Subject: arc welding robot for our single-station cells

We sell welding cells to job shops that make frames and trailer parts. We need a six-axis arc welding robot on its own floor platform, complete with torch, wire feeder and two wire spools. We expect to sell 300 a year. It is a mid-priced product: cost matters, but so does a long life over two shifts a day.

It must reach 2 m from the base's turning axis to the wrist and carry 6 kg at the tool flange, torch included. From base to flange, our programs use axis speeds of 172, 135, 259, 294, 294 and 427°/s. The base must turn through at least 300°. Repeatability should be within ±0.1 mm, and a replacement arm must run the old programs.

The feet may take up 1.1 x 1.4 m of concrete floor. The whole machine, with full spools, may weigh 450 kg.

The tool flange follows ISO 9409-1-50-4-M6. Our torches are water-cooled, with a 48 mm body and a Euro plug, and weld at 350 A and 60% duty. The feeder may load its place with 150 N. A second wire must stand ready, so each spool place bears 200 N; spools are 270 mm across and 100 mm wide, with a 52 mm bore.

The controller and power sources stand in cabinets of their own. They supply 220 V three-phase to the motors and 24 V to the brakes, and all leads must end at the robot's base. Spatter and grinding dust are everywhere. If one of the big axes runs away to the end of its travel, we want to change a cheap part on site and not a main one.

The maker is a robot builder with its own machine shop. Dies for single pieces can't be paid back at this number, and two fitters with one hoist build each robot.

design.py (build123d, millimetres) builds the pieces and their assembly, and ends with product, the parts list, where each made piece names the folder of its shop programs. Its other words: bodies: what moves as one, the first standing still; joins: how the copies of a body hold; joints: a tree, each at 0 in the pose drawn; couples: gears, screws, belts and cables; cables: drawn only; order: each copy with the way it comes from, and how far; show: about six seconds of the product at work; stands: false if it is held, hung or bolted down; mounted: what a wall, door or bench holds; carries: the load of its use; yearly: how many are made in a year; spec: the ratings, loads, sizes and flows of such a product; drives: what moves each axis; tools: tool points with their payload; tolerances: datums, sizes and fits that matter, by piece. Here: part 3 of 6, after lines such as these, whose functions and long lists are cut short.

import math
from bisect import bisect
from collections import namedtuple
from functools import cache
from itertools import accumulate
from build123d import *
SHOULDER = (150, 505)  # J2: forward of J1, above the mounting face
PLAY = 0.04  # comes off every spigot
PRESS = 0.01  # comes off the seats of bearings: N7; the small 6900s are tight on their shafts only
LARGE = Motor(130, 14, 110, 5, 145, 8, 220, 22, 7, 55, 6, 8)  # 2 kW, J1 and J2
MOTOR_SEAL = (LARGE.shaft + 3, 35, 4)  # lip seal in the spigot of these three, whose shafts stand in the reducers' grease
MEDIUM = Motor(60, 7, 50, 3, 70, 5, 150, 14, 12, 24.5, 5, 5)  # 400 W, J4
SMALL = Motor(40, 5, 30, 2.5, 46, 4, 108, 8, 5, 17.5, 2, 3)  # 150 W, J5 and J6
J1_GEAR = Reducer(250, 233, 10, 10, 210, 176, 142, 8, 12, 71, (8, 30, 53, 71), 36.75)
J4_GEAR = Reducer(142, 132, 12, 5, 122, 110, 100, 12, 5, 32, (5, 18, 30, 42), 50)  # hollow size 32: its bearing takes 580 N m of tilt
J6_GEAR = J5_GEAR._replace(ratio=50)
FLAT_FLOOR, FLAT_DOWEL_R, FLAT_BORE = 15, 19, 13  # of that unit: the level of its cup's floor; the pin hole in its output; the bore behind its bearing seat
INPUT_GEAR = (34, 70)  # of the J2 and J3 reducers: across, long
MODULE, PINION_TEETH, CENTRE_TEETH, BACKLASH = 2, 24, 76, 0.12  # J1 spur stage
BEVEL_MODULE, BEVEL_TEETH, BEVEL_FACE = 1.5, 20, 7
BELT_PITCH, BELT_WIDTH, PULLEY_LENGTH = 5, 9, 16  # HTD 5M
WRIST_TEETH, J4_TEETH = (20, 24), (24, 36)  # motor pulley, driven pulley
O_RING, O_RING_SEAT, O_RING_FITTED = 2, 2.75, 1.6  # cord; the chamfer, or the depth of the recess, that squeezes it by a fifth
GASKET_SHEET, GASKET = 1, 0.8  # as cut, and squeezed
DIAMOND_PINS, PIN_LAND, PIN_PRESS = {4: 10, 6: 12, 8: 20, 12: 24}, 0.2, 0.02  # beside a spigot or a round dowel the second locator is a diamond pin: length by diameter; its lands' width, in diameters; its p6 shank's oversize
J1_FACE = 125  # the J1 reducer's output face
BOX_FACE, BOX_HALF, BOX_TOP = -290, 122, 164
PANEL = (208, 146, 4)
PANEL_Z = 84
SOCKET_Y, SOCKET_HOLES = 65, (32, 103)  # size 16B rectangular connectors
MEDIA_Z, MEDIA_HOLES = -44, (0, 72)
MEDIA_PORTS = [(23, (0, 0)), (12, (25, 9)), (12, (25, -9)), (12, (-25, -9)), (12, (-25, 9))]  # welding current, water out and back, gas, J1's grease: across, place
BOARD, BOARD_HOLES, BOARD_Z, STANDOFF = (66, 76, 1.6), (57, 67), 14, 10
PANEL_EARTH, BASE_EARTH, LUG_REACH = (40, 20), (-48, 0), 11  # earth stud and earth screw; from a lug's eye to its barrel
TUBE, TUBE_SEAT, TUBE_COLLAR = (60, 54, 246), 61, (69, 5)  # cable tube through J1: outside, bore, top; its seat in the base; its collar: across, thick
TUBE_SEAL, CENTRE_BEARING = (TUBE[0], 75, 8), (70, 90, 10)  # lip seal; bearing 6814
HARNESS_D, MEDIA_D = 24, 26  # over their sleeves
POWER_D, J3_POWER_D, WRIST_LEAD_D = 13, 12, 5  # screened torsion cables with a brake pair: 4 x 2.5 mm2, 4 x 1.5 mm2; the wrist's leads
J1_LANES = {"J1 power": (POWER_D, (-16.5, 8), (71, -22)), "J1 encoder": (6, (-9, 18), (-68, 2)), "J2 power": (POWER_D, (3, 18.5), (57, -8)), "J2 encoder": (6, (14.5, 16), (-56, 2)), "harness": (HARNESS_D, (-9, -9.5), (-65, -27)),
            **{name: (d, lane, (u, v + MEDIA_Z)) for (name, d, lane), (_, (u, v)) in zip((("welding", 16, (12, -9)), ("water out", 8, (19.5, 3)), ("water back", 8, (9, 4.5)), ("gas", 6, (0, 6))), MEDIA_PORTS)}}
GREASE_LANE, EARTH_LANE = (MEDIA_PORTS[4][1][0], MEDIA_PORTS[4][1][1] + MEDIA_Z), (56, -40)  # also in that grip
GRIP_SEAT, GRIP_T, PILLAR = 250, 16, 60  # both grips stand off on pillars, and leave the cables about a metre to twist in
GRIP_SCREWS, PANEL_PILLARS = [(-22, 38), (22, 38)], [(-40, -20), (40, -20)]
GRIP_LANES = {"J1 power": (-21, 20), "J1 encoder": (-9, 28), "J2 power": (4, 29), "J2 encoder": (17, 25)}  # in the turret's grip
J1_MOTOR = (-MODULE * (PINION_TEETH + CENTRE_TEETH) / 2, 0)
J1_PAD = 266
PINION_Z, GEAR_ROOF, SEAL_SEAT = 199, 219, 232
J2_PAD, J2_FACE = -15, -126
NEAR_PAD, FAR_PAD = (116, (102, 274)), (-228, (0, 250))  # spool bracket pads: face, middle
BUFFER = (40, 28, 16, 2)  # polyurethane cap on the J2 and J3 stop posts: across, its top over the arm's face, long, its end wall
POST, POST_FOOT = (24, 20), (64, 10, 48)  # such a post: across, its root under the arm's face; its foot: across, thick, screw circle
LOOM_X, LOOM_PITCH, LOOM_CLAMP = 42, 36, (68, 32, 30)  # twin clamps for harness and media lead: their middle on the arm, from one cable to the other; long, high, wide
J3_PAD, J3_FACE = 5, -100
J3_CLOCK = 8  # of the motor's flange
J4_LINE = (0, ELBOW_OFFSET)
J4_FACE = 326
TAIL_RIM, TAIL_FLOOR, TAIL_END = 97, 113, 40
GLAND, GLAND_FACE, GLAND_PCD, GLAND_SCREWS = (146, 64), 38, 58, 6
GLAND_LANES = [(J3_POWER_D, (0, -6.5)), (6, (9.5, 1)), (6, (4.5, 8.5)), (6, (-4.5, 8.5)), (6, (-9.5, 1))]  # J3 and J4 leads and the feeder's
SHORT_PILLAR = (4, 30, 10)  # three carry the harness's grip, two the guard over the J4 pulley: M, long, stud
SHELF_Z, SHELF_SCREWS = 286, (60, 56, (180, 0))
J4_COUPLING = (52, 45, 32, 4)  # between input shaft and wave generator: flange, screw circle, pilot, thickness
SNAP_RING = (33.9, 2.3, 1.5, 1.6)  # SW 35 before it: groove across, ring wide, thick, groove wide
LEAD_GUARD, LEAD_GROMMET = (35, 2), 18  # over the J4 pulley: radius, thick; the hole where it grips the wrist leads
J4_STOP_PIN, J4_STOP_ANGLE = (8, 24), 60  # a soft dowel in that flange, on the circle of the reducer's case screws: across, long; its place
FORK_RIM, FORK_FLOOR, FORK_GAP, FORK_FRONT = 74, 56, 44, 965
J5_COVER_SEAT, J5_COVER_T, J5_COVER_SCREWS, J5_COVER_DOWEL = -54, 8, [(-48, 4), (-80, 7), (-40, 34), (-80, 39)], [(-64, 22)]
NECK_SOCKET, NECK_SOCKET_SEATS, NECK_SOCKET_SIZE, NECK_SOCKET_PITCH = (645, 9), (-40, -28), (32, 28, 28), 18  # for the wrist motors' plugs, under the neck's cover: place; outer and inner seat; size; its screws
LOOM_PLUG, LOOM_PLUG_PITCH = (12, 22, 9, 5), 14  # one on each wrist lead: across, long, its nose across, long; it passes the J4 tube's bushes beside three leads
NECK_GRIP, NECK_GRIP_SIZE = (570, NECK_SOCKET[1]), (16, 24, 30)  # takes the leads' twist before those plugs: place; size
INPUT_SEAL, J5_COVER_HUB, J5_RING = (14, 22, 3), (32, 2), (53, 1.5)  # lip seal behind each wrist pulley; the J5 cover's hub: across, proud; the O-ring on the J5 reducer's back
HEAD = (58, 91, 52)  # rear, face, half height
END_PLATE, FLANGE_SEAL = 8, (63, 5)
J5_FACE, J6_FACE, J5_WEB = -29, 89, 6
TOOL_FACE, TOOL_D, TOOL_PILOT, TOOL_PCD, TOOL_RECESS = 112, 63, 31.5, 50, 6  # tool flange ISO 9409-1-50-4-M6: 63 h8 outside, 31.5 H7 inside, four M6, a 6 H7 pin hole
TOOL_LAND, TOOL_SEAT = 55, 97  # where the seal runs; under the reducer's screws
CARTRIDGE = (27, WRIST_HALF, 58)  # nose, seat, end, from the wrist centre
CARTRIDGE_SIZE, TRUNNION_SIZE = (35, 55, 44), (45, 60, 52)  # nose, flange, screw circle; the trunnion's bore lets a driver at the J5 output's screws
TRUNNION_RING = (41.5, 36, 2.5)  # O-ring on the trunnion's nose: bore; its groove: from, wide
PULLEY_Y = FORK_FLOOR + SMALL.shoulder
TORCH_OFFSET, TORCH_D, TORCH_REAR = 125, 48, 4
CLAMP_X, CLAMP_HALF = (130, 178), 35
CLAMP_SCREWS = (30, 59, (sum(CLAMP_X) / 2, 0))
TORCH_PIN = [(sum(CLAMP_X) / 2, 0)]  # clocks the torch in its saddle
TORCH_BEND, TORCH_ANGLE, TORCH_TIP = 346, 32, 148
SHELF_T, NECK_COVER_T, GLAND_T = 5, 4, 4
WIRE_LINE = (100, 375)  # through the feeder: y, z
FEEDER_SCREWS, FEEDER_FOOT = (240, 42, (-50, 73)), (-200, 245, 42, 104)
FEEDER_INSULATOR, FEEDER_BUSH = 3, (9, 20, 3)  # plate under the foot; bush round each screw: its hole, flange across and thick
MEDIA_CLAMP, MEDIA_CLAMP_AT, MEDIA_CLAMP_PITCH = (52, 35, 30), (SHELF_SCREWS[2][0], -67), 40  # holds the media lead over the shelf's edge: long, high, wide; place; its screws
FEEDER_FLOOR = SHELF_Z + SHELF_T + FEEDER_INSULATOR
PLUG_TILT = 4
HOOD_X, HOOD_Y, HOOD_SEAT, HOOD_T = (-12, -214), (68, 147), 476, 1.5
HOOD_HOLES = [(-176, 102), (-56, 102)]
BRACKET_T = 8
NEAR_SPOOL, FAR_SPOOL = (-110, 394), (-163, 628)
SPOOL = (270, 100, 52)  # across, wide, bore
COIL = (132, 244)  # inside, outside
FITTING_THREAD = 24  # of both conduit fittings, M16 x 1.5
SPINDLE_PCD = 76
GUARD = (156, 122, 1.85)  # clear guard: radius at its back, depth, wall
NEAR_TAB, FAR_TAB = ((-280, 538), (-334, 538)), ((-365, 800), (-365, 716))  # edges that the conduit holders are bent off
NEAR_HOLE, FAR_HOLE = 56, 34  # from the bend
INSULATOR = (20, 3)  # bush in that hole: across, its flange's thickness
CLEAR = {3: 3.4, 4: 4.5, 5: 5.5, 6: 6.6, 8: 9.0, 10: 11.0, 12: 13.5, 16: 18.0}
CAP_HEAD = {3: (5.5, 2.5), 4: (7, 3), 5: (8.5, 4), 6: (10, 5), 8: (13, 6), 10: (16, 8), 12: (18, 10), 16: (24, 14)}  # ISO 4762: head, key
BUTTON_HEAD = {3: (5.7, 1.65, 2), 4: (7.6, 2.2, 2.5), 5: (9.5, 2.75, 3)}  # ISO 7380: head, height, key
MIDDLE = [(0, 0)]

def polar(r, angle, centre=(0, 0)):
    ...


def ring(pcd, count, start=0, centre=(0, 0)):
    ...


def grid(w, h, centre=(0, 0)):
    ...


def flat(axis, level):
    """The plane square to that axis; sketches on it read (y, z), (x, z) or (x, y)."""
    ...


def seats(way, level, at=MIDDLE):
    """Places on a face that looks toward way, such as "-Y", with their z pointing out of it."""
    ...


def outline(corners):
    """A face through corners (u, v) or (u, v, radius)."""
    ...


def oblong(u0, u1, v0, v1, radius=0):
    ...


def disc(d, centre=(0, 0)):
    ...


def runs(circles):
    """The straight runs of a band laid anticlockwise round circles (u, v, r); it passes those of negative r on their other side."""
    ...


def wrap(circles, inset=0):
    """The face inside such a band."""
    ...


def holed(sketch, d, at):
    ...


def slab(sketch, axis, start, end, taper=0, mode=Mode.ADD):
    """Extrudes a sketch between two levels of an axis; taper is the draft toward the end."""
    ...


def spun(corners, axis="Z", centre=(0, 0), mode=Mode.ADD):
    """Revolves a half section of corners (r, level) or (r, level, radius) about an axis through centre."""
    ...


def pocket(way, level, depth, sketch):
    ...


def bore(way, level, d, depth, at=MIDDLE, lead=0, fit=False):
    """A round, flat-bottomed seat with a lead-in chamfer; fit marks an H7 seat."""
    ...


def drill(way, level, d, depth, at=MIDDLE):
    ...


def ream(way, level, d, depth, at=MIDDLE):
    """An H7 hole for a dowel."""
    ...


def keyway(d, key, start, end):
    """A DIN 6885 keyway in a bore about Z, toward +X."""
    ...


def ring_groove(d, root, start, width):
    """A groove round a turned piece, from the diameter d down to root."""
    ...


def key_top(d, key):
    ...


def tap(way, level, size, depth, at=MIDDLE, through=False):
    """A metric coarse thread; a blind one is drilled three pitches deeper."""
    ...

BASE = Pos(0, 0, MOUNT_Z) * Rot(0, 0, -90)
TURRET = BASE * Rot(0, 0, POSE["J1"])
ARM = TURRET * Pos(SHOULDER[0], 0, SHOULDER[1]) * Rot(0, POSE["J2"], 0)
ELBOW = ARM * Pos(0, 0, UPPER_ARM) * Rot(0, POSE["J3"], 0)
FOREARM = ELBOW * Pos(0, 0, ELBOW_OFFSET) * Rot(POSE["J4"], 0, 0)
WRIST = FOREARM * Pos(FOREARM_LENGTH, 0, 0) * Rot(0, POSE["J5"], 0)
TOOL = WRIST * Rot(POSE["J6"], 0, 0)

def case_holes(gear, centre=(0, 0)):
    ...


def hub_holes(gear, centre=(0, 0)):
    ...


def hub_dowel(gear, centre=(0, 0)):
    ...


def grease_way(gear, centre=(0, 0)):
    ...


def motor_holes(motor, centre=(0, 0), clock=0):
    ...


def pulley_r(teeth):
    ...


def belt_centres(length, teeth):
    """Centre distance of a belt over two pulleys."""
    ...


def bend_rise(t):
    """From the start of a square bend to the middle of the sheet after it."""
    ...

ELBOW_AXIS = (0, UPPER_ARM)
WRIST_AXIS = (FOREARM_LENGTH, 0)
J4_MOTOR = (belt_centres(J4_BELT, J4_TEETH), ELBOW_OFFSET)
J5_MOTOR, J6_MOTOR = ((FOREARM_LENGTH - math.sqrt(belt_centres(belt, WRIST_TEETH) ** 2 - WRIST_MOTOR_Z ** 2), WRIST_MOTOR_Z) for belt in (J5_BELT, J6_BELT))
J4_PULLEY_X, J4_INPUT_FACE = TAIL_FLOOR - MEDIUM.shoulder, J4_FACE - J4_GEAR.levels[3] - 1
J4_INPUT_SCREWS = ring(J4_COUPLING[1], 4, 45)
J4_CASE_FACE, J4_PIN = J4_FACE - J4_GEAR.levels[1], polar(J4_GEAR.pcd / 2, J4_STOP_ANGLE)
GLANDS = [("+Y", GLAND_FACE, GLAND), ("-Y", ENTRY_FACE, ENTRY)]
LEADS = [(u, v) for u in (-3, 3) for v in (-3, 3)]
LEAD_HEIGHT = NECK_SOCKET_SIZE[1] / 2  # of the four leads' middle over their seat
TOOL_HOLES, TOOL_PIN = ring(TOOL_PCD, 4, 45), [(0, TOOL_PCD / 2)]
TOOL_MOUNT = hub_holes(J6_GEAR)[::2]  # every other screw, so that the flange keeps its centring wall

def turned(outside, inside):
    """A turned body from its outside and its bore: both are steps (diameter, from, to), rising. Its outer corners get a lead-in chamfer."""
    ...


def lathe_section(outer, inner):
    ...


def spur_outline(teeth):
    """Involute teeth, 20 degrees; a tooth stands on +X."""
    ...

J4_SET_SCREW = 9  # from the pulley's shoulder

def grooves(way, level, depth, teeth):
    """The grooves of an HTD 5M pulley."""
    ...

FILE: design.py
def make_j4_pulley():
    d, end = 2 * pulley_r(J4_TEETH[1]), PULLEY_LENGTH
    with BuildPart() as wheel:
        turned([(d, 0, end - 2), (d + 6, end - 2, end)], [(34, 0, end)])
        grooves("-Z", 0, end - 2.5, J4_TEETH[1])
        tap("+X", 28, 4, 12, [(0, J4_SET_SCREW)], through=True)  # the set screw lies under a groove's root
    return wheel.part


def cartridge(pilot, across, pcd, sealed=False):
    """Carries a bevel shaft in two 6900 bearings; their outer rings slide into H7 seats, and the shaft holds them against the shoulders."""
    nose, seat, end = CARTRIDGE
    top = end + sealed * INPUT_SEAL[2]
    with BuildPart() as sleeve:
        turned([(pilot - PLAY, nose, seat), (across + 0.01, seat, top)], [(22, nose, nose + 6), (19, nose + 6, end - 6), (22, end - 6, top)])
        if sealed:
            ring_groove(pilot, pilot - 2 * O_RING_FITTED, *TRUNNION_RING[1:])
        bore("+Z", top, 6, top - end + 6, ring(pcd, 4, 45))
        drill("+Z", end - 6, CLEAR[3], end - 6 - seat, ring(pcd, 4, 45))
    return sleeve.part


def make_bevel_cartridge():
    return cartridge(*CARTRIDGE_SIZE)


def make_wrist_trunnion():
    """The wrist turns on it in the left cheek. Its O-ring and its lip seal keep the gears' grease from the J6 belt."""
    return cartridge(*TRUNNION_SIZE, sealed=True)


BEVEL_SPACER = (CARTRIDGE[0] + 6, CARTRIDGE[2] - 6)


def make_bearing_spacer():
    """Between the inner rings, so that the gear's screw doesn't clamp through the balls."""
    with BuildPart() as spacer:
        turned([(13.5, *BEVEL_SPACER)], [(10.1, *BEVEL_SPACER)])
    return spacer.part


BEVEL_SHAFT = (13.5, PULLEY_Y + PULLEY_LENGTH - 3.5)
BEVEL_KEYS = (21, PULLEY_Y + 6)


def key_outline(width, length, at):
    return wrap([(0, at - (length - width) / 2, width / 2), (0, at + (length - width) / 2, width / 2)])


def make_bevel_shaft():
    (start, end), (nose, _, top) = BEVEL_SHAFT, CARTRIDGE
    with BuildPart() as shaft:
        turned([(SMALL.shaft, start, nose + 0.5), (10.01, nose + 0.5, top), (INPUT_SEAL[0], top, PULLEY_Y), (SMALL.shaft, PULLEY_Y, end)], None)
        for at in BEVEL_KEYS:
            pocket("+X", SMALL.shaft / 2, 1.2, key_outline(SMALL.key, 8, at))
        tap("+Z", end, 3, 8)
        tap("-Z", start, 3, 8)
    return shaft.part


J5_HUB = (FLAT_FLOOR - J5_FACE, PULLEY_Y - 8.5)  # the J5 wave generator's place on its shaft
J5_KEYS = (sum(J5_HUB) / 2, BEVEL_KEYS[1])


def make_j5_input_shaft():
    """Runs in a 6900 beside the pulley and a 688 in the reducer's output; its end screws clamp both inner rings, and the lip seal runs on its collar."""
    start, end = J5_HUB[0] - 4.5, BEVEL_SHAFT[1]
    with BuildPart() as shaft:
        turned([(SMALL.shaft, start, J5_HUB[1]), (INPUT_SEAL[0], J5_HUB[1], PULLEY_Y - 6), (10.01, PULLEY_Y - 6, PULLEY_Y - 0.5), (SMALL.shaft, PULLEY_Y - 0.5, end)], None)
        for at in J5_KEYS:
            pocket("+X", SMALL.shaft / 2, 1.2, key_outline(SMALL.key, 8, at))
        tap("+Z", end, 3, 8)
        tap("-Z", start, 3, 8)
    return shaft.part


def make_tool_flange():
    rear, head, floor = J6_FACE - 2, HEAD[1] + END_PLATE + 1, TOOL_FACE - TOOL_RECESS
    outside = [(TOOL_LAND - 2.6, rear), (TOOL_LAND - 0.01, rear + 3), (TOOL_LAND - 0.01, head), (TOOL_D - 0.02, head), (TOOL_D - 0.02, TOOL_FACE - 0.5), (TOOL_D - 1, TOOL_FACE)]
    inside = [(J6_GEAR.hub + 1, rear), (J6_GEAR.hub, rear + 0.5), (J6_GEAR.hub, J6_FACE), (10, J6_FACE), (10, floor), (TOOL_PILOT, floor), (TOOL_PILOT, TOOL_FACE - 0.5), (TOOL_PILOT + 1, TOOL_FACE)]
    with BuildPart() as plate:
        lathe_section(*([(across / 2, z) for across, z in line] for line in (outside, inside)))
        bore("+Z", TOOL_FACE, 10.5, TOOL_FACE - TOOL_SEAT, TOOL_MOUNT)
        drill("+Z", TOOL_SEAT, CLEAR[6], TOOL_SEAT - J6_FACE, TOOL_MOUNT)
        tap("+Z", TOOL_FACE, 6, 8.5, TOOL_HOLES)
        ream("+Z", TOOL_FACE, 6, 7, TOOL_PIN)
        ream("-Z", J6_FACE, 4, 5, hub_dowel(J6_GEAR))
    return plate.part


# ---------------------------------------------------------------- torch holder: 6061, milled
BRACKET_BLOCK = ((TOOL_FACE - 3, -CLAMP_HALF, -32), (CLAMP_X[1], CLAMP_HALF, TORCH_OFFSET - 0.5))
CAP_BLOCK = ((CLAMP_X[0], -CLAMP_HALF, TORCH_OFFSET + 0.5), (CLAMP_X[1], CLAMP_HALF, TORCH_OFFSET + 31))
BRACKET_FOOT, BRACKET_WEB, CAP_SEAT = 121, 16, 16


def billet(low, high):
    slab(oblong(low[0], high[0], low[1], high[1]), "Z", low[2], high[2])


def make_torch_bracket():
    (rear, _, low), (front, _, top) = BRACKET_BLOCK
    saddle = TORCH_OFFSET - 33
    with BuildPart() as bracket:
        billet(*BRACKET_BLOCK)
        pocket("-X", rear, 3, oblong(-50, 50, -45, 45, 7) - disc(TOOL_PILOT - PLAY))  # leaves the pilot for the tool flange
        drill("-X", TOOL_FACE, CLEAR[6], BRACKET_FOOT - TOOL_FACE + 1, TOOL_HOLES)
        ream("-X", TOOL_FACE, 6, 7.5, TOOL_PIN)
        pocket("-X", rear, CLAMP_X[0] - rear, oblong(-50, 50, saddle - 14, top + 30, 7))
        bore("-X", CLAMP_X[0], TORCH_D, front - CLAMP_X[0], [(0, TORCH_OFFSET)])
        for way, side in (("+Y", 1), ("-Y", -1)):
            pocket(way, side * CLAMP_HALF, CLAMP_HALF + low, oblong(rear - 15, BRACKET_FOOT + 15, low - 15, 15 - low, 7))
            pocket(way, side * CLAMP_HALF, CLAMP_HALF - BRACKET_WEB / 2, outline([(BRACKET_FOOT, -50), (200, -50), (200, saddle), (95, saddle), (95, -low), (BRACKET_FOOT, -low)]))
            pocket(way, side * CLAMP_HALF, CLAMP_HALF, outline([(BRACKET_FOOT - 20, -50), (200, -50), (200, 60)]))
            pocket(way, side * CLAMP_HALF, CLAMP_HALF, outline([(95, -low), (BRACKET_FOOT, -low, 7), (CLAMP_X[0], saddle - 14), (CLAMP_X[0], top + 30), (95, top + 30)]))
        tap("+Z", top, 5, 11, grid(*CLAMP_SCREWS))
        ream("+Z", top, 6, top - TORCH_OFFSET + TORCH_D / 2 + 7, TORCH_PIN)
    return bracket.part


def make_torch_clamp():
    (rear, _, low), (front, _, top) = CAP_BLOCK
    with BuildPart() as cap:
        billet(*CAP_BLOCK)
        bore("-X", rear, TORCH_D, front - rear, [(0, TORCH_OFFSET)])
        for way, level in (("-X", rear), ("+X", front)):  # chamfered shoulders
            for y in (-1, 1):
                pocket(way, level, (front - rear) / 2 + 1, outline([(y * 2, top + 18), (y * 53, top + 18), (y * 53, top - 33)]))
        for x, y in grid(*CLAMP_SCREWS):
            pocket("+Z", top, CAP_SEAT, wrap([(x, y, 5.5), (x, 1.5 * y, 5.5)]))
        drill("+Z", top - CAP_SEAT, CLEAR[5], top - CAP_SEAT - low, grid(*CLAMP_SCREWS))
    return cap.part


# ---------------------------------------------------------------- bought parts, to their catalogue sizes
def solid_of(corners):
    with BuildPart() as part:
        spun(corners)
    return part.part


def sleeve(inner, outer, start, end):
    return solid_of([(inner / 2, start), (outer / 2, start), (outer / 2, end), (inner / 2, end)])


def make_washer(bore_d, across, t):
    return sleeve(bore_d, across, 0, t)


def hexagon(across):
    return outline(ring(across / math.cos(math.pi / 6), 6))


@cache
def make_screw(standard, size, length):
    r, tip = size / 2, min(0.12 * size, 0.6)
    shank = [(0, -length), (r - tip, -length), (r, tip - length), (r, 0)]
    if standard == "ISO4762":
        (head, key), top = CAP_HEAD[size], size
        crown = [(head / 2, 0), (head / 2, 0.9 * top), (0.45 * head, top)]
    elif standard == "ISO7380":
        head, top, key = BUTTON_HEAD[size]
        crown = [(head / 2, 0), (head / 2, 0.15 * top), (0.45 * head, 0.4 * top), (0.34 * head, 0.78 * top), (0.21 * head, top)]
    else:
        crown, top, key = [], 0, size / 2
    with BuildPart() as screw:
        spun([*shank, *crown, (0, top)])
        slab(hexagon(key), "Z", top, top - 0.55 * (top or size), mode=Mode.SUBTRACT)
    return screw.part


def make_nut(size, across, height):
    with BuildPart() as nut:
        slab(hexagon(across) - disc(size), "Z", 0, height)
        spun([(0, 0), (across / 2, 0), (0.6 * across, 0.06 * across), (0.6 * across, height - 0.06 * across), (across / 2, height), (0, height)], mode=Mode.INTERSECT)
    return nut.part


def make_dowel(d, length):
    c = d / 10
    return solid_of([(0, 0), (d / 2 - c, 0), (d / 2, c), (d / 2, length - c), (d / 2 - c, length), (0, length)])


def make_diamond_pin(d):
    """Its round shank is pressed in below z = 0. The head bears on two lands across Y only, so that its hole may lie a tenth off along X."""
    half, c, shank, r, land = DIAMOND_PINS[d] / 2, d / 10, (d + PIN_PRESS) / 2, (d - PLAY) / 2, PIN_LAND * d / 2
    with BuildPart() as pin:
        spun([(0, -half), (shank - c, -half), (shank, c - half), (shank, -c), (r, -c), (r, half - c), (r - c, half), (0, half)])
        for side in (-1, 1):
            flanks = [(land, r), (d / 3, 0), (land, -r), (land, -d), (d, -d), (d, d), (land, d)]
            slab(outline([(side * u, v) for u, v in flanks]), "Z", -c, half, mode=Mode.SUBTRACT)
    return pin.part


def make_o_ring(d, cord=O_RING):
    with BuildPart() as seal:
        Torus((d + cord) / 2, cord / 2)
    return seal.part


def make_lip_seal(d, outer, width):
    """Its rubber case is drawn 0.5 over the seat, its lip 0.8 under the shaft."""
    lip, case = d / 2 - 0.4, outer / 2 + 0.25
    return solid_of([(lip + 0.9, 0), (case, 0), (case, width), (case - 1.5, width), (case - 1.5, 1.5), (lip + 2, 1.5), (lip + 2, width - 1), (lip + 0.6, width - 1), (lip, width - 2)])


def make_bearing_ring(d, outer, width, inner):
    split_at = d + 0.316 * (outer - d)
    return sleeve(d, split_at, 0, width) if inner else sleeve(split_at + 0.6, outer, 0, width)


def make_snap_ring():
    root, wide, t, _ = SNAP_RING
    with BuildPart() as clip:
        slab(disc(root + 2 * wide) - disc(root) - oblong(0, root, -2, 2), "Z", 0, t)
    return clip.part


def make_key():
    with BuildPart() as key:
        slab(key_outline(SMALL.key, 8, 0), "X", SMALL.shaft / 2 - 1.2, key_top(SMALL.shaft, SMALL.key))
    return key.part


def shaft_end(motor, shoulder, way):
    """The key and the end thread of a motor's shaft, which points way (1 or -1) along Z from its shoulder."""
    length = motor.reach - motor.shoulder
    slab(key_outline(motor.key, 0.7 * length, shoulder + way * length / 2), "X", 0, key_top(motor.shaft, motor.key))
    bore("+Z" if way > 0 else "-Z", shoulder + way * length, motor.end_screw, 2.6 * motor.end_screw)


# A servo motor stands on its flange. Inside, in parts of its flange and of its length
def motor_levels(motor):
    return [motor.length * f for f in (0.13, 0.46, 0.54, 0.60, 0.78, 0.84)]  # stator from, to; rear bearing; brake from; cap from; encoder


def make_motor_case(motor):
    f, half = motor.flange, motor.flange / 2
    _, _, bearing, brake, cap, _ = motor_levels(motor)
    head = CAP_HEAD[motor.screw][0]
    journal = motor.shaft + 3
    with BuildPart() as case:
        slab(holed(oblong(-half, half, -half, half, 0.08 * f), CLEAR[motor.screw], motor_holes(motor)), "Z", 0, motor.plate)
        if f == LARGE.flange:  # eight-sided, with cooling grooves
            barrel = oblong(3 - half, half - 3, 3 - half, half - 3) & Rot(0, 0, 45) * oblong(1 - half, half - 1, 1 - half, half - 1)
            slab(barrel - [Rot(0, 0, a) * oblong(half - 6, half, v - 3, v + 3) for a in (0, 90, 180, 270) for v in (-16, 0, 16)], "Z", motor.plate, brake)
        else:
            slab(oblong(1 - half, half - 1, 1 - half, half - 1) - [wrap([(*p, head / 2 + 1), (1.5 * p[0], 1.5 * p[1], head)]) for p in motor_holes(motor)], "Z", motor.plate, cap)
        spun([(0, -motor.pilot), (motor.spigot / 2 - 0.5, -motor.pilot), ((motor.spigot - PLAY) / 2, 0.5 - motor.pilot), ((motor.spigot - PLAY) / 2, 0), (0.3 * f, 1), (0.3 * f, brake - 1), (0.46 * f, brake - 1),
              (0.46 * f, cap, 0.04 * f), (0.35 * f, cap), (0.34 * f, motor.length, 0.04 * f), (0, motor.length)])
        spun([(0, -motor.pilot), (journal / 2 + 0.5, -motor.pilot), (journal / 2 + 0.5, 0), (journal, 0), (journal, motor.plate), (0.41 * f, motor.plate), (0.41 * f, bearing), (journal, bearing), (journal, brake),
              (0.39 * f, brake), (0.39 * f, cap - 0.03 * f), (0.3 * f, cap - 0.03 * f), (0.3 * f, motor.length - 0.03 * f), (0, motor.length - 0.03 * f)], mode=Mode.SUBTRACT)
        if f == LARGE.flange:
            bore("-Z", -motor.pilot, *MOTOR_SEAL[1:])
        for (x, y, z), d in zip(motor_sockets(motor), (0.2 * f, 0.15 * f)):  # keyed plugs: power and brake, encoder
            slab(disc(d, (y, z)), "X", 0.42 * f if z < cap else 0.31 * f, x)
    return case.part


def motor_sockets(motor):
    f, z = motor.flange, 0.89 * motor.length
    return [(0.62 * f, 0, 0.69 * motor.length), (0.5 * f, 0, z)] if f == LARGE.flange else [(0.45 * f, -0.11 * f, z), (0.45 * f, 0.11 * f, z)]


def make_motor_stator(motor):
    f, (start, end, *_) = motor.flange, motor_levels(motor)
    turns = 0.05 * motor.length
    return solid_of([(0.25 * f, start), (0.28 * f, start), (0.28 * f, start - turns), (0.37 * f, start - turns), (0.37 * f, start), (0.41 * f, start), (0.41 * f, end),
                     (0.37 * f, end), (0.37 * f, end + turns), (0.28 * f, end + turns), (0.28 * f, end), (0.25 * f, end)])


def make_motor_rotor(motor):
    """Shaft, magnets, brake disc and code disc."""
    f, r, journal = motor.flange, motor.shaft / 2, (motor.shaft + 3) / 2
    start, end, bearing, brake, _, encoder = motor_levels(motor)
    collar, lining = journal + 0.02 * f, brake + 0.02 * motor.length
    with BuildPart() as rotor:
        spun([(0, -motor.reach), (r - 0.4, -motor.reach), (r, 0.4 - motor.reach), (r, -motor.shoulder), (journal, -motor.shoulder), (journal, motor.plate), (collar, motor.plate), (collar, start), (0.25 * f - 0.6, start),
              (0.25 * f - 0.6, end), (collar, end), (collar, bearing), (journal, bearing), (journal, brake + 0.3), (0.33 * f, brake + 0.3), (0.33 * f, lining), (r, lining), (r, encoder), (0.2 * f, encoder), (0.2 * f, encoder + 1), (0, encoder + 1)])
        shaft_end(motor, -motor.shoulder, -1)
    return rotor.part


def make_motor_bearing(motor):
    return sleeve(motor.shaft + 3.06, 2 * motor.shaft + 6, 0, min(motor.plate, 0.06 * motor.length))


def make_motor_brake(motor):
    _, _, _, brake, cap, _ = motor_levels(motor)
    return sleeve(motor.shaft + 6, 0.78 * motor.flange, brake + 0.02 * motor.length + 0.3, cap - 0.03 * motor.flange)


def make_motor_encoder(motor):
    encoder = motor_levels(motor)[5]
    return sleeve(0.1 * motor.flange, 0.6 * motor.flange, encoder + 2, encoder + 2 + 0.05 * motor.length)


def reducer_outside(gear):
    start, near, far, end = gear.levels
    r = (gear.spigot - PLAY) / 2
    return [(r - 0.5, start), (r, start + 0.5), (r, near), (gear.flange / 2, near), (gear.flange / 2, far), (r, far), (r, end - 0.5), (r - 0.5, end)]


def race(gear):
    """Outer radius and width of a cycloidal reducer's main bearings."""
    return (gear.hub + gear.spigot) / 4 + 2, 11


def make_cycloid_case(gear):
    start, near, far, end = gear.levels
    r, width = race(gear)
    with BuildPart() as case:
        spun([*reducer_outside(gear), (r, end), (r, end - 3 - width), (r - 4, end - 3 - width), (r - 4, start + 7 + width), (r, start + 7 + width), (r, start)])
        drill("-Z", near, CLEAR[gear.screw], far - near, case_holes(gear))
    return case.part


def make_cycloid_carrier(gear):
    """Output flange, both cycloid discs and the holding flange."""
    start, _, _, end = gear.levels
    (r, width), hub = race(gear), (gear.hub - PLAY) / 2
    low, high = start + 7 + width, end - 3 - width
    middle = (low + high) / 2
    inside = [(gear.hollow / 2, end - 3), (gear.hollow / 2, 0)] if gear.hollow else [(INPUT_GEAR[0] / 2 + 1, end - 3), (INPUT_GEAR[0] / 2 + 1, 25), (0, 25), (0, 0)]
    with BuildPart() as carrier:
        spun([(hub - 1, 0), (hub, 1), (hub, low), (r - 4.5, low), (r - 4.5, middle - 1), (hub - 8, middle - 1), (hub - 8, middle + 1), (r - 4.5, middle + 1), (r - 4.5, high), (hub, high), (hub, end - 3), *inside])
        bore("-Z", 0, gear.hub_screw, 22, hub_holes(gear))
        bore("-Z", 0, 8, 13, hub_dowel(gear))
        bore("-Z", 0, 6, end, grease_way(gear))
    return carrier.part


def make_cycloid_bearing(gear):
    r, width = race(gear)
    return sleeve(gear.hub + 0.06, 2 * r, 0, width)


def make_cycloid_seal(gear):
    return make_lip_seal(gear.hub, 2 * race(gear)[0], 5)


def make_input_gear():
    """The pinion that comes with a cycloidal reducer; it is keyed and screwed to the motor's shaft."""
    d, length = INPUT_GEAR
    with BuildPart() as gear:
        spun([(4.5, -50), (4.5, 8 - length), (7, 8 - length), (7, -length), (d / 2 - 5, -length), (d / 2 - 5, 16 - length), (d / 2, 18 - length), (d / 2, 0), (LARGE.shaft / 2 + 0.5, 0), (LARGE.shaft / 2 + 0.01, -0.5), (LARGE.shaft / 2 + 0.01, -50)])
        keyway(LARGE.shaft, LARGE.key, -49, 0)
    return gear.part

def make_centre_gear():
    bore_r, shank, (journal, _, width) = TUBE[0] / 2 + 1.5, J1_GEAR.hollow / 2 - 0.5, CENTRE_BEARING
    with BuildPart() as gear:
        spun([(bore_r, 165), (shank, 165), (shank, PINION_Z + 1), (shank + 3, PINION_Z + 1), (shank + 3, GEAR_ROOF), (journal / 2 + 0.005, GEAR_ROOF), (journal / 2 + 0.005, GEAR_ROOF + width), (bore_r, GEAR_ROOF + width)])
        slab(spur_outline(CENTRE_TEETH) - disc(2 * shank + 2), "Z", PINION_Z + 1, PINION_Z + 17)
    return gear.part


def make_wave_case(gear):
    """Circular spline and the outer ring of the crossed roller bearing."""
    start, near, far, end = gear.levels
    r, v = gear.hub / 2 + 0.1, start + 4
    with BuildPart() as case:
        spun([*reducer_outside(gear), (J4_COUPLING[0] / 2 + 0.05, end), (J4_COUPLING[0] / 2 + 0.05, end - 1.5), (r, end - 1.5), (r, v + 2.5), (r + 2.5, v), (r, v - 2.5), (r, start)])
        drill("-Z", near, CLEAR[gear.screw], far - near, case_holes(gear))
    return case.part


def make_wave_output(gear):
    """Output flange, the inner ring of the crossed roller bearing, and the flexspline's cup."""
    start, near, _, end = gear.levels
    r, v = (gear.hub - PLAY) / 2, start + 4
    with BuildPart() as output:
        spun([(gear.hollow / 2, 0), (r - 0.5, 0), (r, 0.5), (r, v - 2.5), (r + 2.5, v), (r, v + 2.5), (r - 0.5, v + 2.5), (r - 0.5, end - 2), (r - 1.5, end - 2), (r - 1.5, near), (gear.hollow / 2, near)])
        bore("-Z", 0, gear.hub_screw, 2.3 * gear.hub_screw, hub_holes(gear))
        bore("-Z", 0, 6, 7.5, hub_dowel(gear))
    return output.part


def make_j4_wave_generator():
    _, near, _, end = J4_GEAR.levels
    r, neck, inner, top = J4_GEAR.hub / 2 - 2, J4_COUPLING[0] / 2, J4_COUPLING[2] / 2, J4_FACE - J4_INPUT_FACE
    with BuildPart() as cam:
        spun([(inner, near + 1), (r, near + 1), (r, end - 2), (neck, end - 2), (neck, top), (inner, top)])
        bore("+Z", top, 3, 8, J4_INPUT_SCREWS)
    return cam.part


FLEXSPLINE_R, FLAT_THREAD = 25.4, 9  # size 20: two inches across; depth of the output's threads


def make_flat_case(gear):
    start, _, _, end = gear.levels
    r, inner, v = (gear.spigot - PLAY) / 2, gear.hub / 2 + 0.1, start + 5
    with BuildPart() as case:
        spun([(r - 0.5, start), (r, start + 0.5), (r, end - 0.5), (r - 0.5, end), (FLEXSPLINE_R + 0.1, end), (FLEXSPLINE_R + 0.1, FLAT_FLOOR - 2), (inner, FLAT_FLOOR - 2), (inner, v + 2.5), (inner + 2.5, v), (inner, v - 2.5), (inner, start)])
        drill("-Z", start, CLEAR[gear.screw], end - start, case_holes(gear))
    return case.part


def make_flat_output(gear, hollow=False):
    """Its middle has a seat for a 688 bearing; a hollow one lets the shaft's end screw in from the output face."""
    r, v, floor, cup = (gear.hub - PLAY) / 2, gear.levels[0] + 5, FLAT_FLOOR, FLEXSPLINE_R
    with BuildPart() as output:
        spun([(0, 0), (r - 0.5, 0), (r, 0.5), (r, v - 2.5), (r + 2.5, v), (r, v + 2.5), (r, floor - 1), (cup, floor - 1), (cup, floor + 8), (cup - 1, floor + 8), (cup - 1, floor),
              (8 - PRESS / 2, floor), (8 - PRESS / 2, floor - 5), (FLAT_BORE / 2, floor - 5), (FLAT_BORE / 2, 5), (0, 5)])
        bore("-Z", 0, gear.hub_screw, FLAT_THREAD, hub_holes(gear))
        bore("-Z", 0, 4, 5.5, hub_dowel(gear))
        if hollow:
            bore("-Z", 0, FLAT_BORE, floor)
    return output.part


def make_flat_generator(top):
    """Its hub is bored and keyed to order, and ends at the level top."""
    floor, r, inner = FLAT_FLOOR, FLEXSPLINE_R - 1.1, SMALL.shaft / 2 + 0.01
    with BuildPart() as cam:
        spun([(inner, floor), (5.3, floor), (5.3, floor + 1), (r, floor + 1), (r, floor + 7), (9, floor + 7), (9, top), (inner, top)])
        keyway(SMALL.shaft, SMALL.key, floor, top)
    return cam.part


def make_bevel_gear():
    """A straight mitre gear, its apex at the origin."""
    r, m, nose = BEVEL_MODULE * BEVEL_TEETH / 2, BEVEL_MODULE, CARTRIDGE[0]
    cone = r * math.sqrt(2)
    small, root = 1 - BEVEL_FACE / cone, 1.25 * m / math.sqrt(2)
    base = cone * math.cos(math.radians(20))
    involute = lambda q: math.tan(a := math.acos(min(base / q, 1))) - a
    flank = [((cone + h) * ((math.pi * m / 2 - 0.2) / (2 * cone) + involute(cone) - involute(cone + h)), h) for h in (-1.6 * m, -0.7 * m, 0, 0.5 * m, m)]
    points = [Vector(r + h / math.sqrt(2), u, r - h / math.sqrt(2)) for u, h in flank + [(-u, h) for u, h in flank[::-1]]]
    tooth = Solid.make_loft([Wire.make_polygon([p * k for p in points]) for k in (small + 0.01, 0.99)], ruled=True)
    with BuildPart() as gear:
        spun([(4.01, BEVEL_SHAFT[0] - 0.5), (6.5, BEVEL_SHAFT[0] - 0.5), (6.5, small * (r + root)), (small * (r - root), small * (r + root)), (r - root, r + root), (11, 2 * r - 11), (11, nose - 1), (6.5, nose - 1), (6.5, nose), (4.01, nose)])
        add([Rot(0, 0, k * 360 / BEVEL_TEETH) * tooth for k in range(BEVEL_TEETH)])
        keyway(SMALL.shaft, SMALL.key, BEVEL_SHAFT[0] - 0.5, nose)
    return gear.part


def make_belt(length, teeth):
    """The driven pulley's axis is Z; the motor's lies toward +X. Teeth are drawn on the free runs."""
    wheels = [(0, 0, pulley_r(teeth[1])), (belt_centres(length, teeth), 0, pulley_r(teeth[0]))]
    with BuildPart() as belt:
        slab(wrap(wheels, -1.7) - wrap(wheels), "Z", 3.5, 3.5 + BELT_WIDTH)
        for p, q, way in runs(wheels):
            cogs = [polar(0.2, way + 90, polar(s, way, p)) for s in range(3 * BELT_PITCH, int(math.dist(p, q)) - 3 * BELT_PITCH, BELT_PITCH)]
            slab(Sketch([disc(3, c) for c in cogs]), "Z", 3.5, 3.5 + BELT_WIDTH)
    return belt.part


def make_buffer():
    """A cap that is pushed onto its post, 0.5 tight."""
    (across, top, long, end), r = BUFFER, POST[0] / 2 - 0.25
    return solid_of([(r + 1, top - long), (across / 2, top - long, 2), (across / 2, top, 3), (0, top), (0, top - end), (r, top - end), (r, top - long + 1)])


def make_earth_stud():
    return solid_of([(0, 0), (2.5, 0), (2.5, 11.4), (1.9, 12), (0, 12)])


def make_earth_lug():
    with BuildPart() as lug:
        slab(wrap([(0, 0, 5), (LUG_REACH, 0, 3.5)]) - disc(5.3), "Z", 0, 1)
        slab(disc(6.5, (LUG_REACH, 0)) - disc(5, (LUG_REACH, 0)), "Z", 1, 9)
    return lug.part


WRIST_PLUG = (92, 134)


def make_wrist_plug():
    """Both halves, mated; its rubber collar is tight in the lead port. The leads are drawn straight through it."""
    rear, front = WRIST_PLUG
    with BuildPart() as plug:
        spun([(0, rear), (10, rear), (10, rear + 6), (11, rear + 6), (11, TAIL_FLOOR), (12.5, TAIL_FLOOR), (12.5, front - 9), (11, front - 7), (11, front), (0, front)])
        bore("+Z", front, 5.2, front - rear, LEADS)
    return plug.part


def make_anchor():
    """Its part in the floor isn't drawn."""
    return solid_of([(0, 0), (6, 0), (6, 29), (5, 30), (0, 30)])


def make_connector():
    """Size 16B housing with its locking levers and mated hood; the panel's face is z = 0."""
    with BuildPart() as plug:
        slab(holed(oblong(-21.5, 21.5, -56.5, 56.5, 4), CLEAR[4], grid(*SOCKET_HOLES)), "Z", 0, 5)
        slab(oblong(-17, 17, -40.5, 40.5, 2), "Z", -14, 0)
        slab(outline([(-46, 5), (46, 5), (46, 76, 8), (30, 118, 10), (-38, 118, 10), (-46, 76, 8)]), "X", -21, 21)
        for y in (-1, 1):
            slab(outline([(y * 14, 14, 4), (y * 44, 14, 4), (y * 70, 52, 4), (y * 62, 60, 4), (y * 36, 34, 4), (y * 14, 30, 4)]), "X", -24, 24)
            slab(oblong(-21, 21, y * 46, y * 58), "Z", 10, 62, mode=Mode.SUBTRACT)
    return plug.part


def make_media_socket():
    """Bulkhead: a socket for the welding current, and self-closing couplings for gas, water and J1's grease."""
    with BuildPart() as socket:
        slab(holed(oblong(-41, 41, -19, 19, 6), CLEAR[4], [(u, 0) for u in (-MEDIA_HOLES[1] / 2, MEDIA_HOLES[1] / 2)]), "Z", 0, 5)
        for d, at in MEDIA_PORTS:
            spun([(0, -14), (d / 2, -14), (d / 2, 1), (d / 2 + 1.5, 1), (d / 2 + 1.5, 30, 1), (0.28 * d, 30), (0.28 * d, 10), (0, 10)], "Z", at)
    return socket.part


def make_grease_fitting():
    with BuildPart() as fitting:
        spun([(2, -8), (5, -8), (5, 0), (6, 0), (6, 16), (2, 16)])
        slab(hexagon(13) - disc(8), "Z", 0, 6)
    return fitting.part


def make_tube_bush(tube_bore, hole, length, t):
    """Its rounded mouth keeps the twisting cables off the tube's edge."""
    r = tube_bore / 2 + 0.05
    return solid_of([(hole / 2, -length), (r - 0.4, -length), (r, 1 - length), (r, 0), (r + 3.5, 0), (r + 3.5, t), (hole / 2, t, 0.8 * t)])


def make_pillar(size, length, stud):
    with BuildPart() as pillar:
        slab(hexagon(size + 3), "Z", 0, length)
        slab(disc(size), "Z", -stud, 0)
        bore("+Z", length, size, 12)
    return pillar.part


PLUG_SEATS = [tuple(math.copysign(LOOM_PLUG_PITCH / 2, w) for w in lead) for lead in LEADS]


def make_neck_socket():
    """The loom's four plugs go into its rear; those of the wrist motors' flying leads are drawn as part of its front."""
    (long, high, wide), at = NECK_SOCKET_SIZE, [(u, v + LEAD_HEIGHT) for u, v in PLUG_SEATS]
    with BuildPart() as socket:
        slab(oblong(-long / 2, long / 2, -wide / 2, wide / 2, 2), "Z", 0, high)
        bore("+X", long / 2, WRIST_LEAD_D + 0.2, 2, at)
        bore("-X", -long / 2, *LOOM_PLUG[2:], at)
        bore("-Z", 0, 4, 8.5, ring(NECK_SOCKET_PITCH, 2))
    return socket.part


def make_loom_plug():
    d, long, nose, deep = LOOM_PLUG
    r = WRIST_LEAD_D / 2 + 0.1
    return solid_of([(0, -deep), (nose / 2 - 0.5, -deep), (nose / 2, 0.5 - deep), (nose / 2, 0), (d / 2, 0), (d / 2, long - 8), (r + 1, long), (r, long), (r, long - 2), (0, long - 2)])


def make_neck_grip():
    """A split block that its two screws draw shut; its rubber inserts are drawn as they sit on the leads."""
    long, high, wide = NECK_GRIP_SIZE
    with BuildPart() as grip:
        slab(oblong(-long / 2, long / 2, -wide / 2, wide / 2, 2), "Z", 0, high)
        bore("+X", long / 2, WRIST_LEAD_D, long, [(u, v + LEAD_HEIGHT) for u, v in LEADS])
        bore("-Z", 0, 4, 8.5, ring(NECK_SOCKET_PITCH, 2, 90))
    return grip.part


def make_lead_grommet():
    """Slit to take the leads; the guard's hole squeezes it shut on them."""
    r, t = LEAD_GROMMET / 2 + 0.3, LEAD_GUARD[1]
    with BuildPart() as grommet:
        spun([(0, -3), (r + 2, -3, 1), (r + 2, 0), (r, 0), (r, t), (r + 0.7, t), (r - 0.5, t + 3), (0, t + 3)])
        bore("+Z", t + 3, WRIST_LEAD_D, t + 6, LEADS)
    return grommet.part


def clamp_bore(d, wide, centre):
    """A cable's way through a clamp, flared at both ends."""
    spun([(0, -wide / 2), (d / 2 + 1.5, -wide / 2), (d / 2, 3 - wide / 2), (d / 2, wide / 2 - 3), (d / 2 + 1.5, wide / 2), (0, wide / 2)], "Y", centre, mode=Mode.SUBTRACT)


def make_media_clamp():
    """Its two screws draw both halves shut on the rubber lining, which is drawn as it sits on the lead."""
    long, high, wide = MEDIA_CLAMP
    with BuildPart() as clamp:
        slab(oblong(-long / 2, long / 2, 0, high, 2), "Y", -wide / 2, wide / 2)
        clamp_bore(MEDIA_D, wide, (0, high / 2))
        drill("+Z", high, CLEAR[5], high, ring(MEDIA_CLAMP_PITCH, 2))
    return clamp.part


def make_loom_clamp():
    """Its screw draws both halves shut on the rubber linings, which are drawn as they sit on the cables."""
    long, high, wide = LOOM_CLAMP
    with BuildPart() as clamp:
        slab(oblong(-long / 2, long / 2, 0, high, 2), "Y", -wide / 2, wide / 2)
        for d, side in ((HARNESS_D, 1), (MEDIA_D, -1)):
            clamp_bore(d, wide, (side * LOOM_PITCH / 2, high / 2))
        drill("+Z", high, CLEAR[5], high)
    return clamp.part


def gland(lanes):
    """A rubber grommet; its rim is tight in the housing's seat and squeezed by the gland plate."""
    with BuildPart() as boot:
        spun([(0, -14), (17, -14), (19, -3), (23.2, -3), (23.2, 0.5), (20, 0.5), (20, 10, 4), (15.5, 30, 2), (0, 30)])
        for d, (x, z) in lanes:
            bore("+Z", 30, d + 0.2, 44, [(x, -z)])
    return boot.part


def make_lead_gland():
    return gland(GLAND_LANES)


def make_harness_gland():
    return gland([(HARNESS_D, (0, 0))])


def cable_grip(sketch, lanes, screws):
    """A split frame; its rubber inserts are drawn as they sit on the cables."""
    with BuildPart() as grip:
        slab(holed(sketch - [disc(d, at) for d, at in lanes], CLEAR[5], screws), "Z", 0, GRIP_T)
    return grip.part


def make_cable_grip():
    return cable_grip(wrap([(*GRIP_SCREWS[1], 7), (*GRIP_SCREWS[0], 7), (*GRIP_LANES["J1 power"], 10.5), (*GRIP_LANES["J2 encoder"], 7.5)]), [(J1_LANES[name][0], at) for name, at in GRIP_LANES.items()], GRIP_SCREWS)


def make_base_grip():
    return cable_grip(oblong(-83, 83, -60, 10, 8), [(d, at) for d, _, at in J1_LANES.values()] + [(6, GREASE_LANE), (5, EARTH_LANE)], PANEL_PILLARS)


HARNESS_PILLARS = ring(GLAND_PCD, GLAND_SCREWS)[::2]


def make_harness_grip():
    """A split collar before the gland; its two cross screws, drawn as part of it, shut its rubber lining on the harness."""
    r, half = HARNESS_D / 2, GRIP_T / 2
    with BuildPart() as grip:
        spun([(r + 1.5, 0), (36, 0), (36, GRIP_T, 2), (r + 3, GRIP_T), (r, GRIP_T - 4), (r, 2)])
        slab(oblong(-0.5, 0.5, -40, 40), "Z", 0, GRIP_T, mode=Mode.SUBTRACT)
        for y in (-r - 5, r + 5):
            slab(disc(4, (y, half)), "X", -1, 1)
            bore("+X", 36, 7.5, 12, [(y, half)])
        drill("+Z", GRIP_T, CLEAR[SHORT_PILLAR[0]], GRIP_T, HARNESS_PILLARS)
    return grip.part


def make_feeder_bush():
    """Glass-epoxy, under a thick steel washer: the screw's 6 N m (5 kN) puts 31 MPa on its flange, which bears 300."""
    hole, across, t = FEEDER_BUSH
    return solid_of([(3.1, 0.5 - SHELF_T), (hole / 2 - 0.1, 0.5 - SHELF_T), (hole / 2 - 0.1, 0), (across / 2, 0), (across / 2, t), (3.1, t)])


def make_insulating_bush():
    """One on each side of the bracket keeps a conduit fitting, and the live wire in it, off the robot's earth."""
    across, t = INSULATOR
    return solid_of([(8.1, -3.5), (across / 2 - 0.1, -3.5), (across / 2 - 0.1, 0), (15, 0), (15, t), (8.1, t)])


def make_conduit_coupling():
    """The wire runs in through a trumpet mouth."""
    return solid_of([(7, -FITTING_THREAD), (8, -FITTING_THREAD), (8, 0), (13, 0), (13, 22), (10, 24), (10, 44), (12.5, 46), (12.5, 80), (9, 84), (7, 125), (1.5, 125), (1.5, 14 - FITTING_THREAD, 60)])


def make_conduit_nipple():
    return solid_of([(1.5, -FITTING_THREAD), (8, -FITTING_THREAD), (8, 0), (11, 0), (11, 22), (8, 26), (8, 50), (1.5, 50)])


# The torch lies along Z, from the wrist centre's level; its neck bends toward -X.
def make_torch_body():
    """Its sheath insulates the welding circuit from the arm, and has a hole for the pin that clocks it."""
    r = TORCH_D / 2
    with BuildPart() as torch:
        spun([(2, TORCH_REAR + 14), (r, TORCH_REAR + 14), (r, CLAMP_X[1]), (2, CLAMP_X[1])])
        bore("-X", -r, 6.02, 8, [(y, x) for x, y in TORCH_PIN])
    return torch.part


def make_torch_collar():
    r = TORCH_D / 2 + 1
    return solid_of([(2, TORCH_REAR), (r - 2, TORCH_REAR), (r, TORCH_REAR + 2), (r, TORCH_REAR + 14), (2, TORCH_REAR + 14)])


def make_torch_nut():
    x = CLAMP_X[1]
    return solid_of([(2, x), (24, x), (26, x + 2), (26, x + 20), (23, x + 23), (2, x + 23)])


TORCH_NECK, NOZZLE = 28, 76
TORCH_END = Pos(0, 0, TORCH_BEND) * Rot(0, -TORCH_ANGLE, 0) * Pos(0, 0, TORCH_TIP)


def make_torch_neck():
    start, end = CLAMP_X[1] + 23, (TORCH_END * Pos(0, 0, -NOZZLE)).position
    with BuildPart() as neck:
        with BuildLine() as path:
            FilletPolyline((0, 0, start), (0, 0, TORCH_BEND), tuple(end), radius=90)
        sweep(Pos(0, 0, start) * (disc(TORCH_NECK) - disc(4)), path.wire())
    return neck.part


def make_gas_nozzle():
    return solid_of([(6, -NOZZLE), (14.5, -NOZZLE), (14.5, -24), (15, -23), (15, -18), (11, 0), (8.5, 0), (11.5, -20), (11.5, 8 - NOZZLE), (6, 8 - NOZZLE)])


def make_contact_tip():
    """With its holder, whose cross holes let the gas into the nozzle."""
    with BuildPart() as tip:
        spun([(2, -NOZZLE), (6, -NOZZLE), (6, -32), (4, -30), (4, -5), (2.5, -1), (0.7, -1), (0.7, -30), (2, -32)])
        for axis in "XY":
            slab(disc(2.5, (0, -45)), axis, -7, 7, mode=Mode.SUBTRACT)
    return tip.part


FEED_ROLLS = grid(60, 38, (-115, WIRE_LINE[1]))
EURO = Pos(-22, *WIRE_LINE) * Rot(0, 90 + PLUG_TILT, 0)
FEED_MOTOR = (25, 440)
GAS_FITTINGS = [(125, 418), (165, 412)]
FOOT_TOP = SHELF_Z + 37
WATER_Z = (FEEDER_FLOOR + FOOT_TOP) / 2
WATER_COUPLINGS = seats("+Y", FEEDER_FOOT[3], [(-160, WATER_Z)]) + seats("+X", FEEDER_FOOT[1], [(54, WATER_Z)])  # to the torch, and back
HOSE_TAILS, TAIL_LENGTH = [Pos(10, 13, 200) * Rot(-8, 28, 0), Pos(-10, -10, 205) * Rot(14, -24, 0)], 52  # on the Euro plug
INLET_FACE, INLET_LENGTH, INLET_THREAD = -205, 170, (12, 14)  # the conduit's inlet screws into the rear wire guide: M, long
CONDUIT_INLET = Pos(INLET_FACE, *WIRE_LINE) * Rot(0, -90, 0)


def make_feeder_body():
    floor, (y, z) = FEEDER_FLOOR, WIRE_LINE
    with BuildPart() as feeder:
        slab(oblong(*FEEDER_FOOT, 6), "Z", floor, FOOT_TOP)
        slab(oblong(INLET_FACE, -30, FOOT_TOP, HOOD_SEAT - 12, 8), "Y", 62, y - 8)
        slab(oblong(-195, -40, 70, 125, 5), "Z", HOOD_SEAT - 14, HOOD_SEAT)
        for x in (INLET_FACE, -52):  # wire guides
            slab(oblong(x, x + 26, z - 26, z + 26, 5), "Y", y - 9, y + 24)
        slab(oblong(-172, -58, z + 42, z + 58, 6), "Y", y - 9, y + 16)  # pressure arm
        slab(oblong(-150, -72, 345, 470, 16), "Y", -8, 62)  # worm gearbox
        slab(disc(72, FEED_MOTOR), "X", -74, 62)
        slab(disc(50, FEED_MOTOR), "X", 62, 76)  # speed encoder
        slab(outline([(105, FOOT_TOP - 2), (235, FOOT_TOP - 2), (235, 392, 10), (175, 432, 10), (105, 440, 10)]), "Y", 44, 70)  # gas valve block
        slab(disc(6, WIRE_LINE), "X", -210, -20, mode=Mode.SUBTRACT)
        bore("-Z", floor, 6, 13, grid(*FEEDER_SCREWS))
        bore("+Z", HOOD_SEAT, 5, 10, HOOD_HOLES)
        bore("-X", INLET_FACE, INLET_THREAD[0], INLET_THREAD[1] + 3, [WIRE_LINE])
        bore("+Y", y - 8, 10, 13, FEED_ROLLS)
    return feeder.part


def make_feed_rolls():
    """Four grooved rolls on their pins."""
    with BuildPart() as rolls:
        slab(oblong(-165, -65, WIRE_LINE[1] - 38, WIRE_LINE[1] + 38, 18), "Y", WIRE_LINE[0] - 8, WIRE_LINE[0] - 6)
        for centre in FEED_ROLLS:
            spun([(r, WIRE_LINE[0] + y) for r, y in ((0, -20), (5, -20), (5, -7), (18.4, -7), (18.4, -1), (17.6, 0), (18.4, 1), (18.4, 8), (7, 8), (7, 14), (0, 14))], "Y", centre)
    return rolls.part


def make_euro_socket():
    with BuildPart() as socket:
        spun([(3, -2), (15, -2), (15, 30), (16.5, 30), (16.5, 56), (3, 56)])
        slab(hexagon(40) - disc(20), "Z", 2, 26)
        slab(disc(14) - disc(6), "Z", -3.5, 0)
    return socket.part


def make_gas_fitting():
    return solid_of([(2, 0), (10, 0), (10, 14), (7, 14), (7, 30), (2, 30)])


def make_water_coupling():
    return solid_of([(3, 0), (9, 0), (9, 6), (10.5, 6), (10.5, 18), (7, 18), (7, 24), (3, 24)])


def make_conduit_inlet():
    r, spigot = INLET_THREAD[0] / 2, -INLET_THREAD[1]
    return solid_of([(1.5, spigot), (r, spigot), (r, 0), (11, 0), (11, 60), (8, 60), (8, 82), (9.5, 84), (9.5, INLET_LENGTH - 6), (7, INLET_LENGTH), (1.5, INLET_LENGTH)])


def make_euro_plug():
    """With its fluted nut, its ribbed bend guard, and the tails of the torch's two water hoses."""
    ribs = [(19 + (345 - z) / 18 - deep, z + step) for z in range(265, 345, 10) for deep, step in ((0, 0), (2.5, 1), (2.5, 4), (0, 5))]
    with BuildPart() as plug:
        spun([(16.5, 42), (26, 42), (27, 46), (27, 112), (24, 114), (24, 126), (26, 128), (26, 245), *ribs, (18, 345), (2, 345), (2, 56), (16.5, 56)])
        slab(Sketch([disc(7, p) for p in ring(57, 12)]), "Z", 42, 100, mode=Mode.SUBTRACT)
        add([tail * Solid.make_cylinder(6, TAIL_LENGTH) for tail in HOSE_TAILS])
    return plug.part


# A spool's hub stands on its bracket's face.
SPOOL_Z = 16
HUB_LOCK, HUB_LOCK_STEM = polar(33.5, -112.5), (6, 8)  # its place on the nut; its stem: across, long


def make_spool_spindle():
    wall = GUARD[2]
    with BuildPart() as spindle:
        spun([(0, wall), (48, wall), (48, 10), (15, 10), (15, 120), (18, 120), (18, 124), (9, 124), (9, 132), (0, 132)])
        bore("-Z", wall, 6, 8, ring(SPINDLE_PCD, 4))
    return spindle.part


def make_spool_hub():
    end = SPOOL_Z + SPOOL[1]
    with BuildPart() as hub:
        spun([(15.05, 10), (22, 10), (22, 11), (60, 11), (60, SPOOL_Z), (25.8, SPOOL_Z), (25.8, end - 2), (25, end - 2), (25, end + 14), (19, end + 14), (19, 120), (15.05, 120)])
        slab(disc(9.5, (44.5, 0)), "Z", SPOOL_Z, SPOOL_Z + 14)  # driving pin
    return hub.part


def make_spool_nut():
    end = SPOOL_Z + SPOOL[1]
    with BuildPart() as nut:
        slab(holed(disc(84) - disc(50), 16, ring(92, 8)), "Z", end, end + 12)
        bore("+Z", end + 12, *HUB_LOCK_STEM, [HUB_LOCK])
    return nut.part


def make_hub_lock():
    """The button that locks the nut."""
    end, (d, long) = SPOOL_Z + SPOOL[1] + 12, HUB_LOCK_STEM
    with BuildPart() as button:
        spun([(0, end - long), (d / 2, end - long), (d / 2, end), (7.5, end), (7.5, end + 5, 1.5), (3.5, end + 5), (3.5, end + 3), (0, end + 3)], "Z", HUB_LOCK)
    return button.part


def make_spool():
    d, width, hole = SPOOL
    low, high = SPOOL_Z, SPOOL_Z + width
    with BuildPart() as spool:
        spun([(hole / 2, low), (d / 2, low), (d / 2, low + 6), (66, low + 6), (66, high - 6), (d / 2, high - 6), (d / 2, high), (d / 2 - 4, high), (d / 2 - 4, high - 3), (66, high - 3), (66, high), (62, high),
              (62, high - 20), (44, high - 20), (44, high), (hole / 2, high)])
        slab(Sketch([Rot(0, 0, a) * oblong(65, d / 2 - 3, -1, 1) for a in range(0, 360, 18)]), "Z", high - 4, high - 0.5)
        bore("-Z", low, 10, 18, [(44.5, 0)])
    return spool.part


def make_wire_coil():
    return sleeve(*COIL, SPOOL_Z + 6, SPOOL_Z + SPOOL[1] - 6)


# ---------------------------------------------------------------- where things stand
def on(frame, way, level, centre=(0, 0), turn=0):
    return frame * seats(way, level, [centre])[0] * Rot(0, 0, turn)


def each(frame, way, level, at):
    return [frame * place for place in seats(way, level, at)]


def lying(frame, axis, level, centre=(0, 0)):
    return frame * flat(axis, level).location * Pos(*centre)


def radial(frame, way, level, at):
    """A place on a face, with its x pointing away from the face's middle."""
    seat, middle = seats(way, level, [at, *MIDDLE])
    return frame * Plane(seat.position, x_dir=seat.position - middle.position, z_dir=seat.z_axis.direction).location


def up(place, z):
    return place * Pos(0, 0, z)


FLOOR, FLIP = Location(), Rot(180, 0, 0)
M1, M2 = LARGE_MOTORS = [on(TURRET, "+Z", J1_PAD, J1_MOTOR), on(TURRET, "+Y", J2_PAD, SHOULDER, 90)]
M3 = on(ELBOW, "+Y", J3_PAD, turn=-J3_CLOCK)
M4 = on(ELBOW, "+X", TAIL_FLOOR, J4_MOTOR, -90)
M5, M6 = SMALL_MOTORS = [on(FOREARM, "+Y", -FORK_FLOOR, J5_MOTOR, -90), on(FOREARM, "-Y", FORK_FLOOR, J6_MOTOR, 90)]
R1, R2, R3 = on(TURRET, "+Z", J1_FACE), on(TURRET, "+Y", J2_FACE, SHOULDER), on(ELBOW, "+Y", J3_FACE)  # reducer cases
R4, R5, R6 = on(ELBOW, "-X", J4_FACE, J4_LINE), on(FOREARM, "-Y", J5_FACE, WRIST_AXIS), on(WRIST, "-X", J6_FACE)
O1, O2, O3 = OUTPUTS = [on(BASE, "+Z", J1_FACE), on(ARM, "+Y", J2_FACE), on(ARM, "+Y", J3_FACE, ELBOW_AXIS)]
BEVEL_A, BEVEL_B = CARTRIDGES = [on(WRIST, "+Y", 0), on(WRIST, "+X", 0)]
BEVELS = [BEVEL_A, BEVEL_B * Rot(0, 0, 180 / BEVEL_TEETH)]
J4_SHAFT = on(ELBOW, "+X", 0, J4_LINE)
J4_BLOCK = on(ELBOW, "+X", J4_CASE_FACE, J4_LINE, J4_STOP_ANGLE + 180)
J4_MOTOR_PULLEY, J4_PULLEY = up(M4, -MEDIUM.shoulder) * FLIP, on(ELBOW, "-X", J4_PULLEY_X, J4_LINE)
WRIST_MOTOR_PULLEYS = [up(m, -SMALL.shoulder) * FLIP for m in SMALL_MOTORS]
J5_SHAFT, J5_COVER_PLACE = on(FOREARM, "-Y", 0, WRIST_AXIS), lying(FOREARM, "Y", J5_COVER_SEAT, WRIST_AXIS)
J5_OUTPUT, J6_OUTPUT = on(WRIST, "-Y", J5_FACE), on(TOOL, "-X", J6_FACE)
GENERATOR_WASHERS = [up(J5_SHAFT, J5_HUB[0] - 5) * FLIP, up(BEVELS[1], J6_FACE - FLAT_FLOOR)]
WRIST_PULLEYS = [up(J5_SHAFT, PULLEY_Y), up(BEVEL_A, PULLEY_Y)]
J1_PINION = on(TURRET, "+Z", PINION_Z, J1_MOTOR)

SMALL_WASHERS = [up(p, PULLEY_LENGTH - 3) for p in WRIST_MOTOR_PULLEYS + WRIST_PULLEYS] + [up(b, BEVEL_SHAFT[0] - 0.5) * FLIP for b in BEVELS]
PANEL_FACE = BOX_FACE - GASKET - PANEL[2]
PANEL_PLACE = lying(BASE, "X", PANEL_FACE, (0, PANEL_Z))
PANEL_OUT = BASE * Pos(0, 0, PANEL_Z)
BOARD_PLACE = PANEL_PLACE * Pos(0, BOARD_Z, STANDOFF)
GLAND_PLACES = [on(ELBOW, *gland) for gland in GLANDS]
NEAR_FACE, FAR_FACE = NEAR_PAD[0] + BRACKET_T, FAR_PAD[0] - BRACKET_T
SPOOLS = [on(TURRET, "+Y", NEAR_FACE, NEAR_SPOOL), on(TURRET, "-Y", FAR_FACE, FAR_SPOOL)]
TAB_REACH, TAB_RISE = bend_rise(BRACKET_T) - BRACKET_T / 2, bend_rise(BRACKET_T) + BRACKET_T / 2 + INSULATOR[1]
COUPLING = on(TURRET, "+Z", NEAR_TAB[0][1] + TAB_RISE, ((NEAR_TAB[0][0] + NEAR_TAB[1][0]) / 2, NEAR_FACE + TAB_REACH + NEAR_HOLE))
NIPPLE = on(TURRET, "-X", FAR_TAB[0][0] - TAB_RISE, (FAR_FACE - TAB_REACH - FAR_HOLE, (FAR_TAB[0][1] + FAR_TAB[1][1]) / 2))
TORCH = TOOL * Plane((0, 0, TORCH_OFFSET), x_dir=(0, 0, 1), z_dir=(1, 0, 0)).location
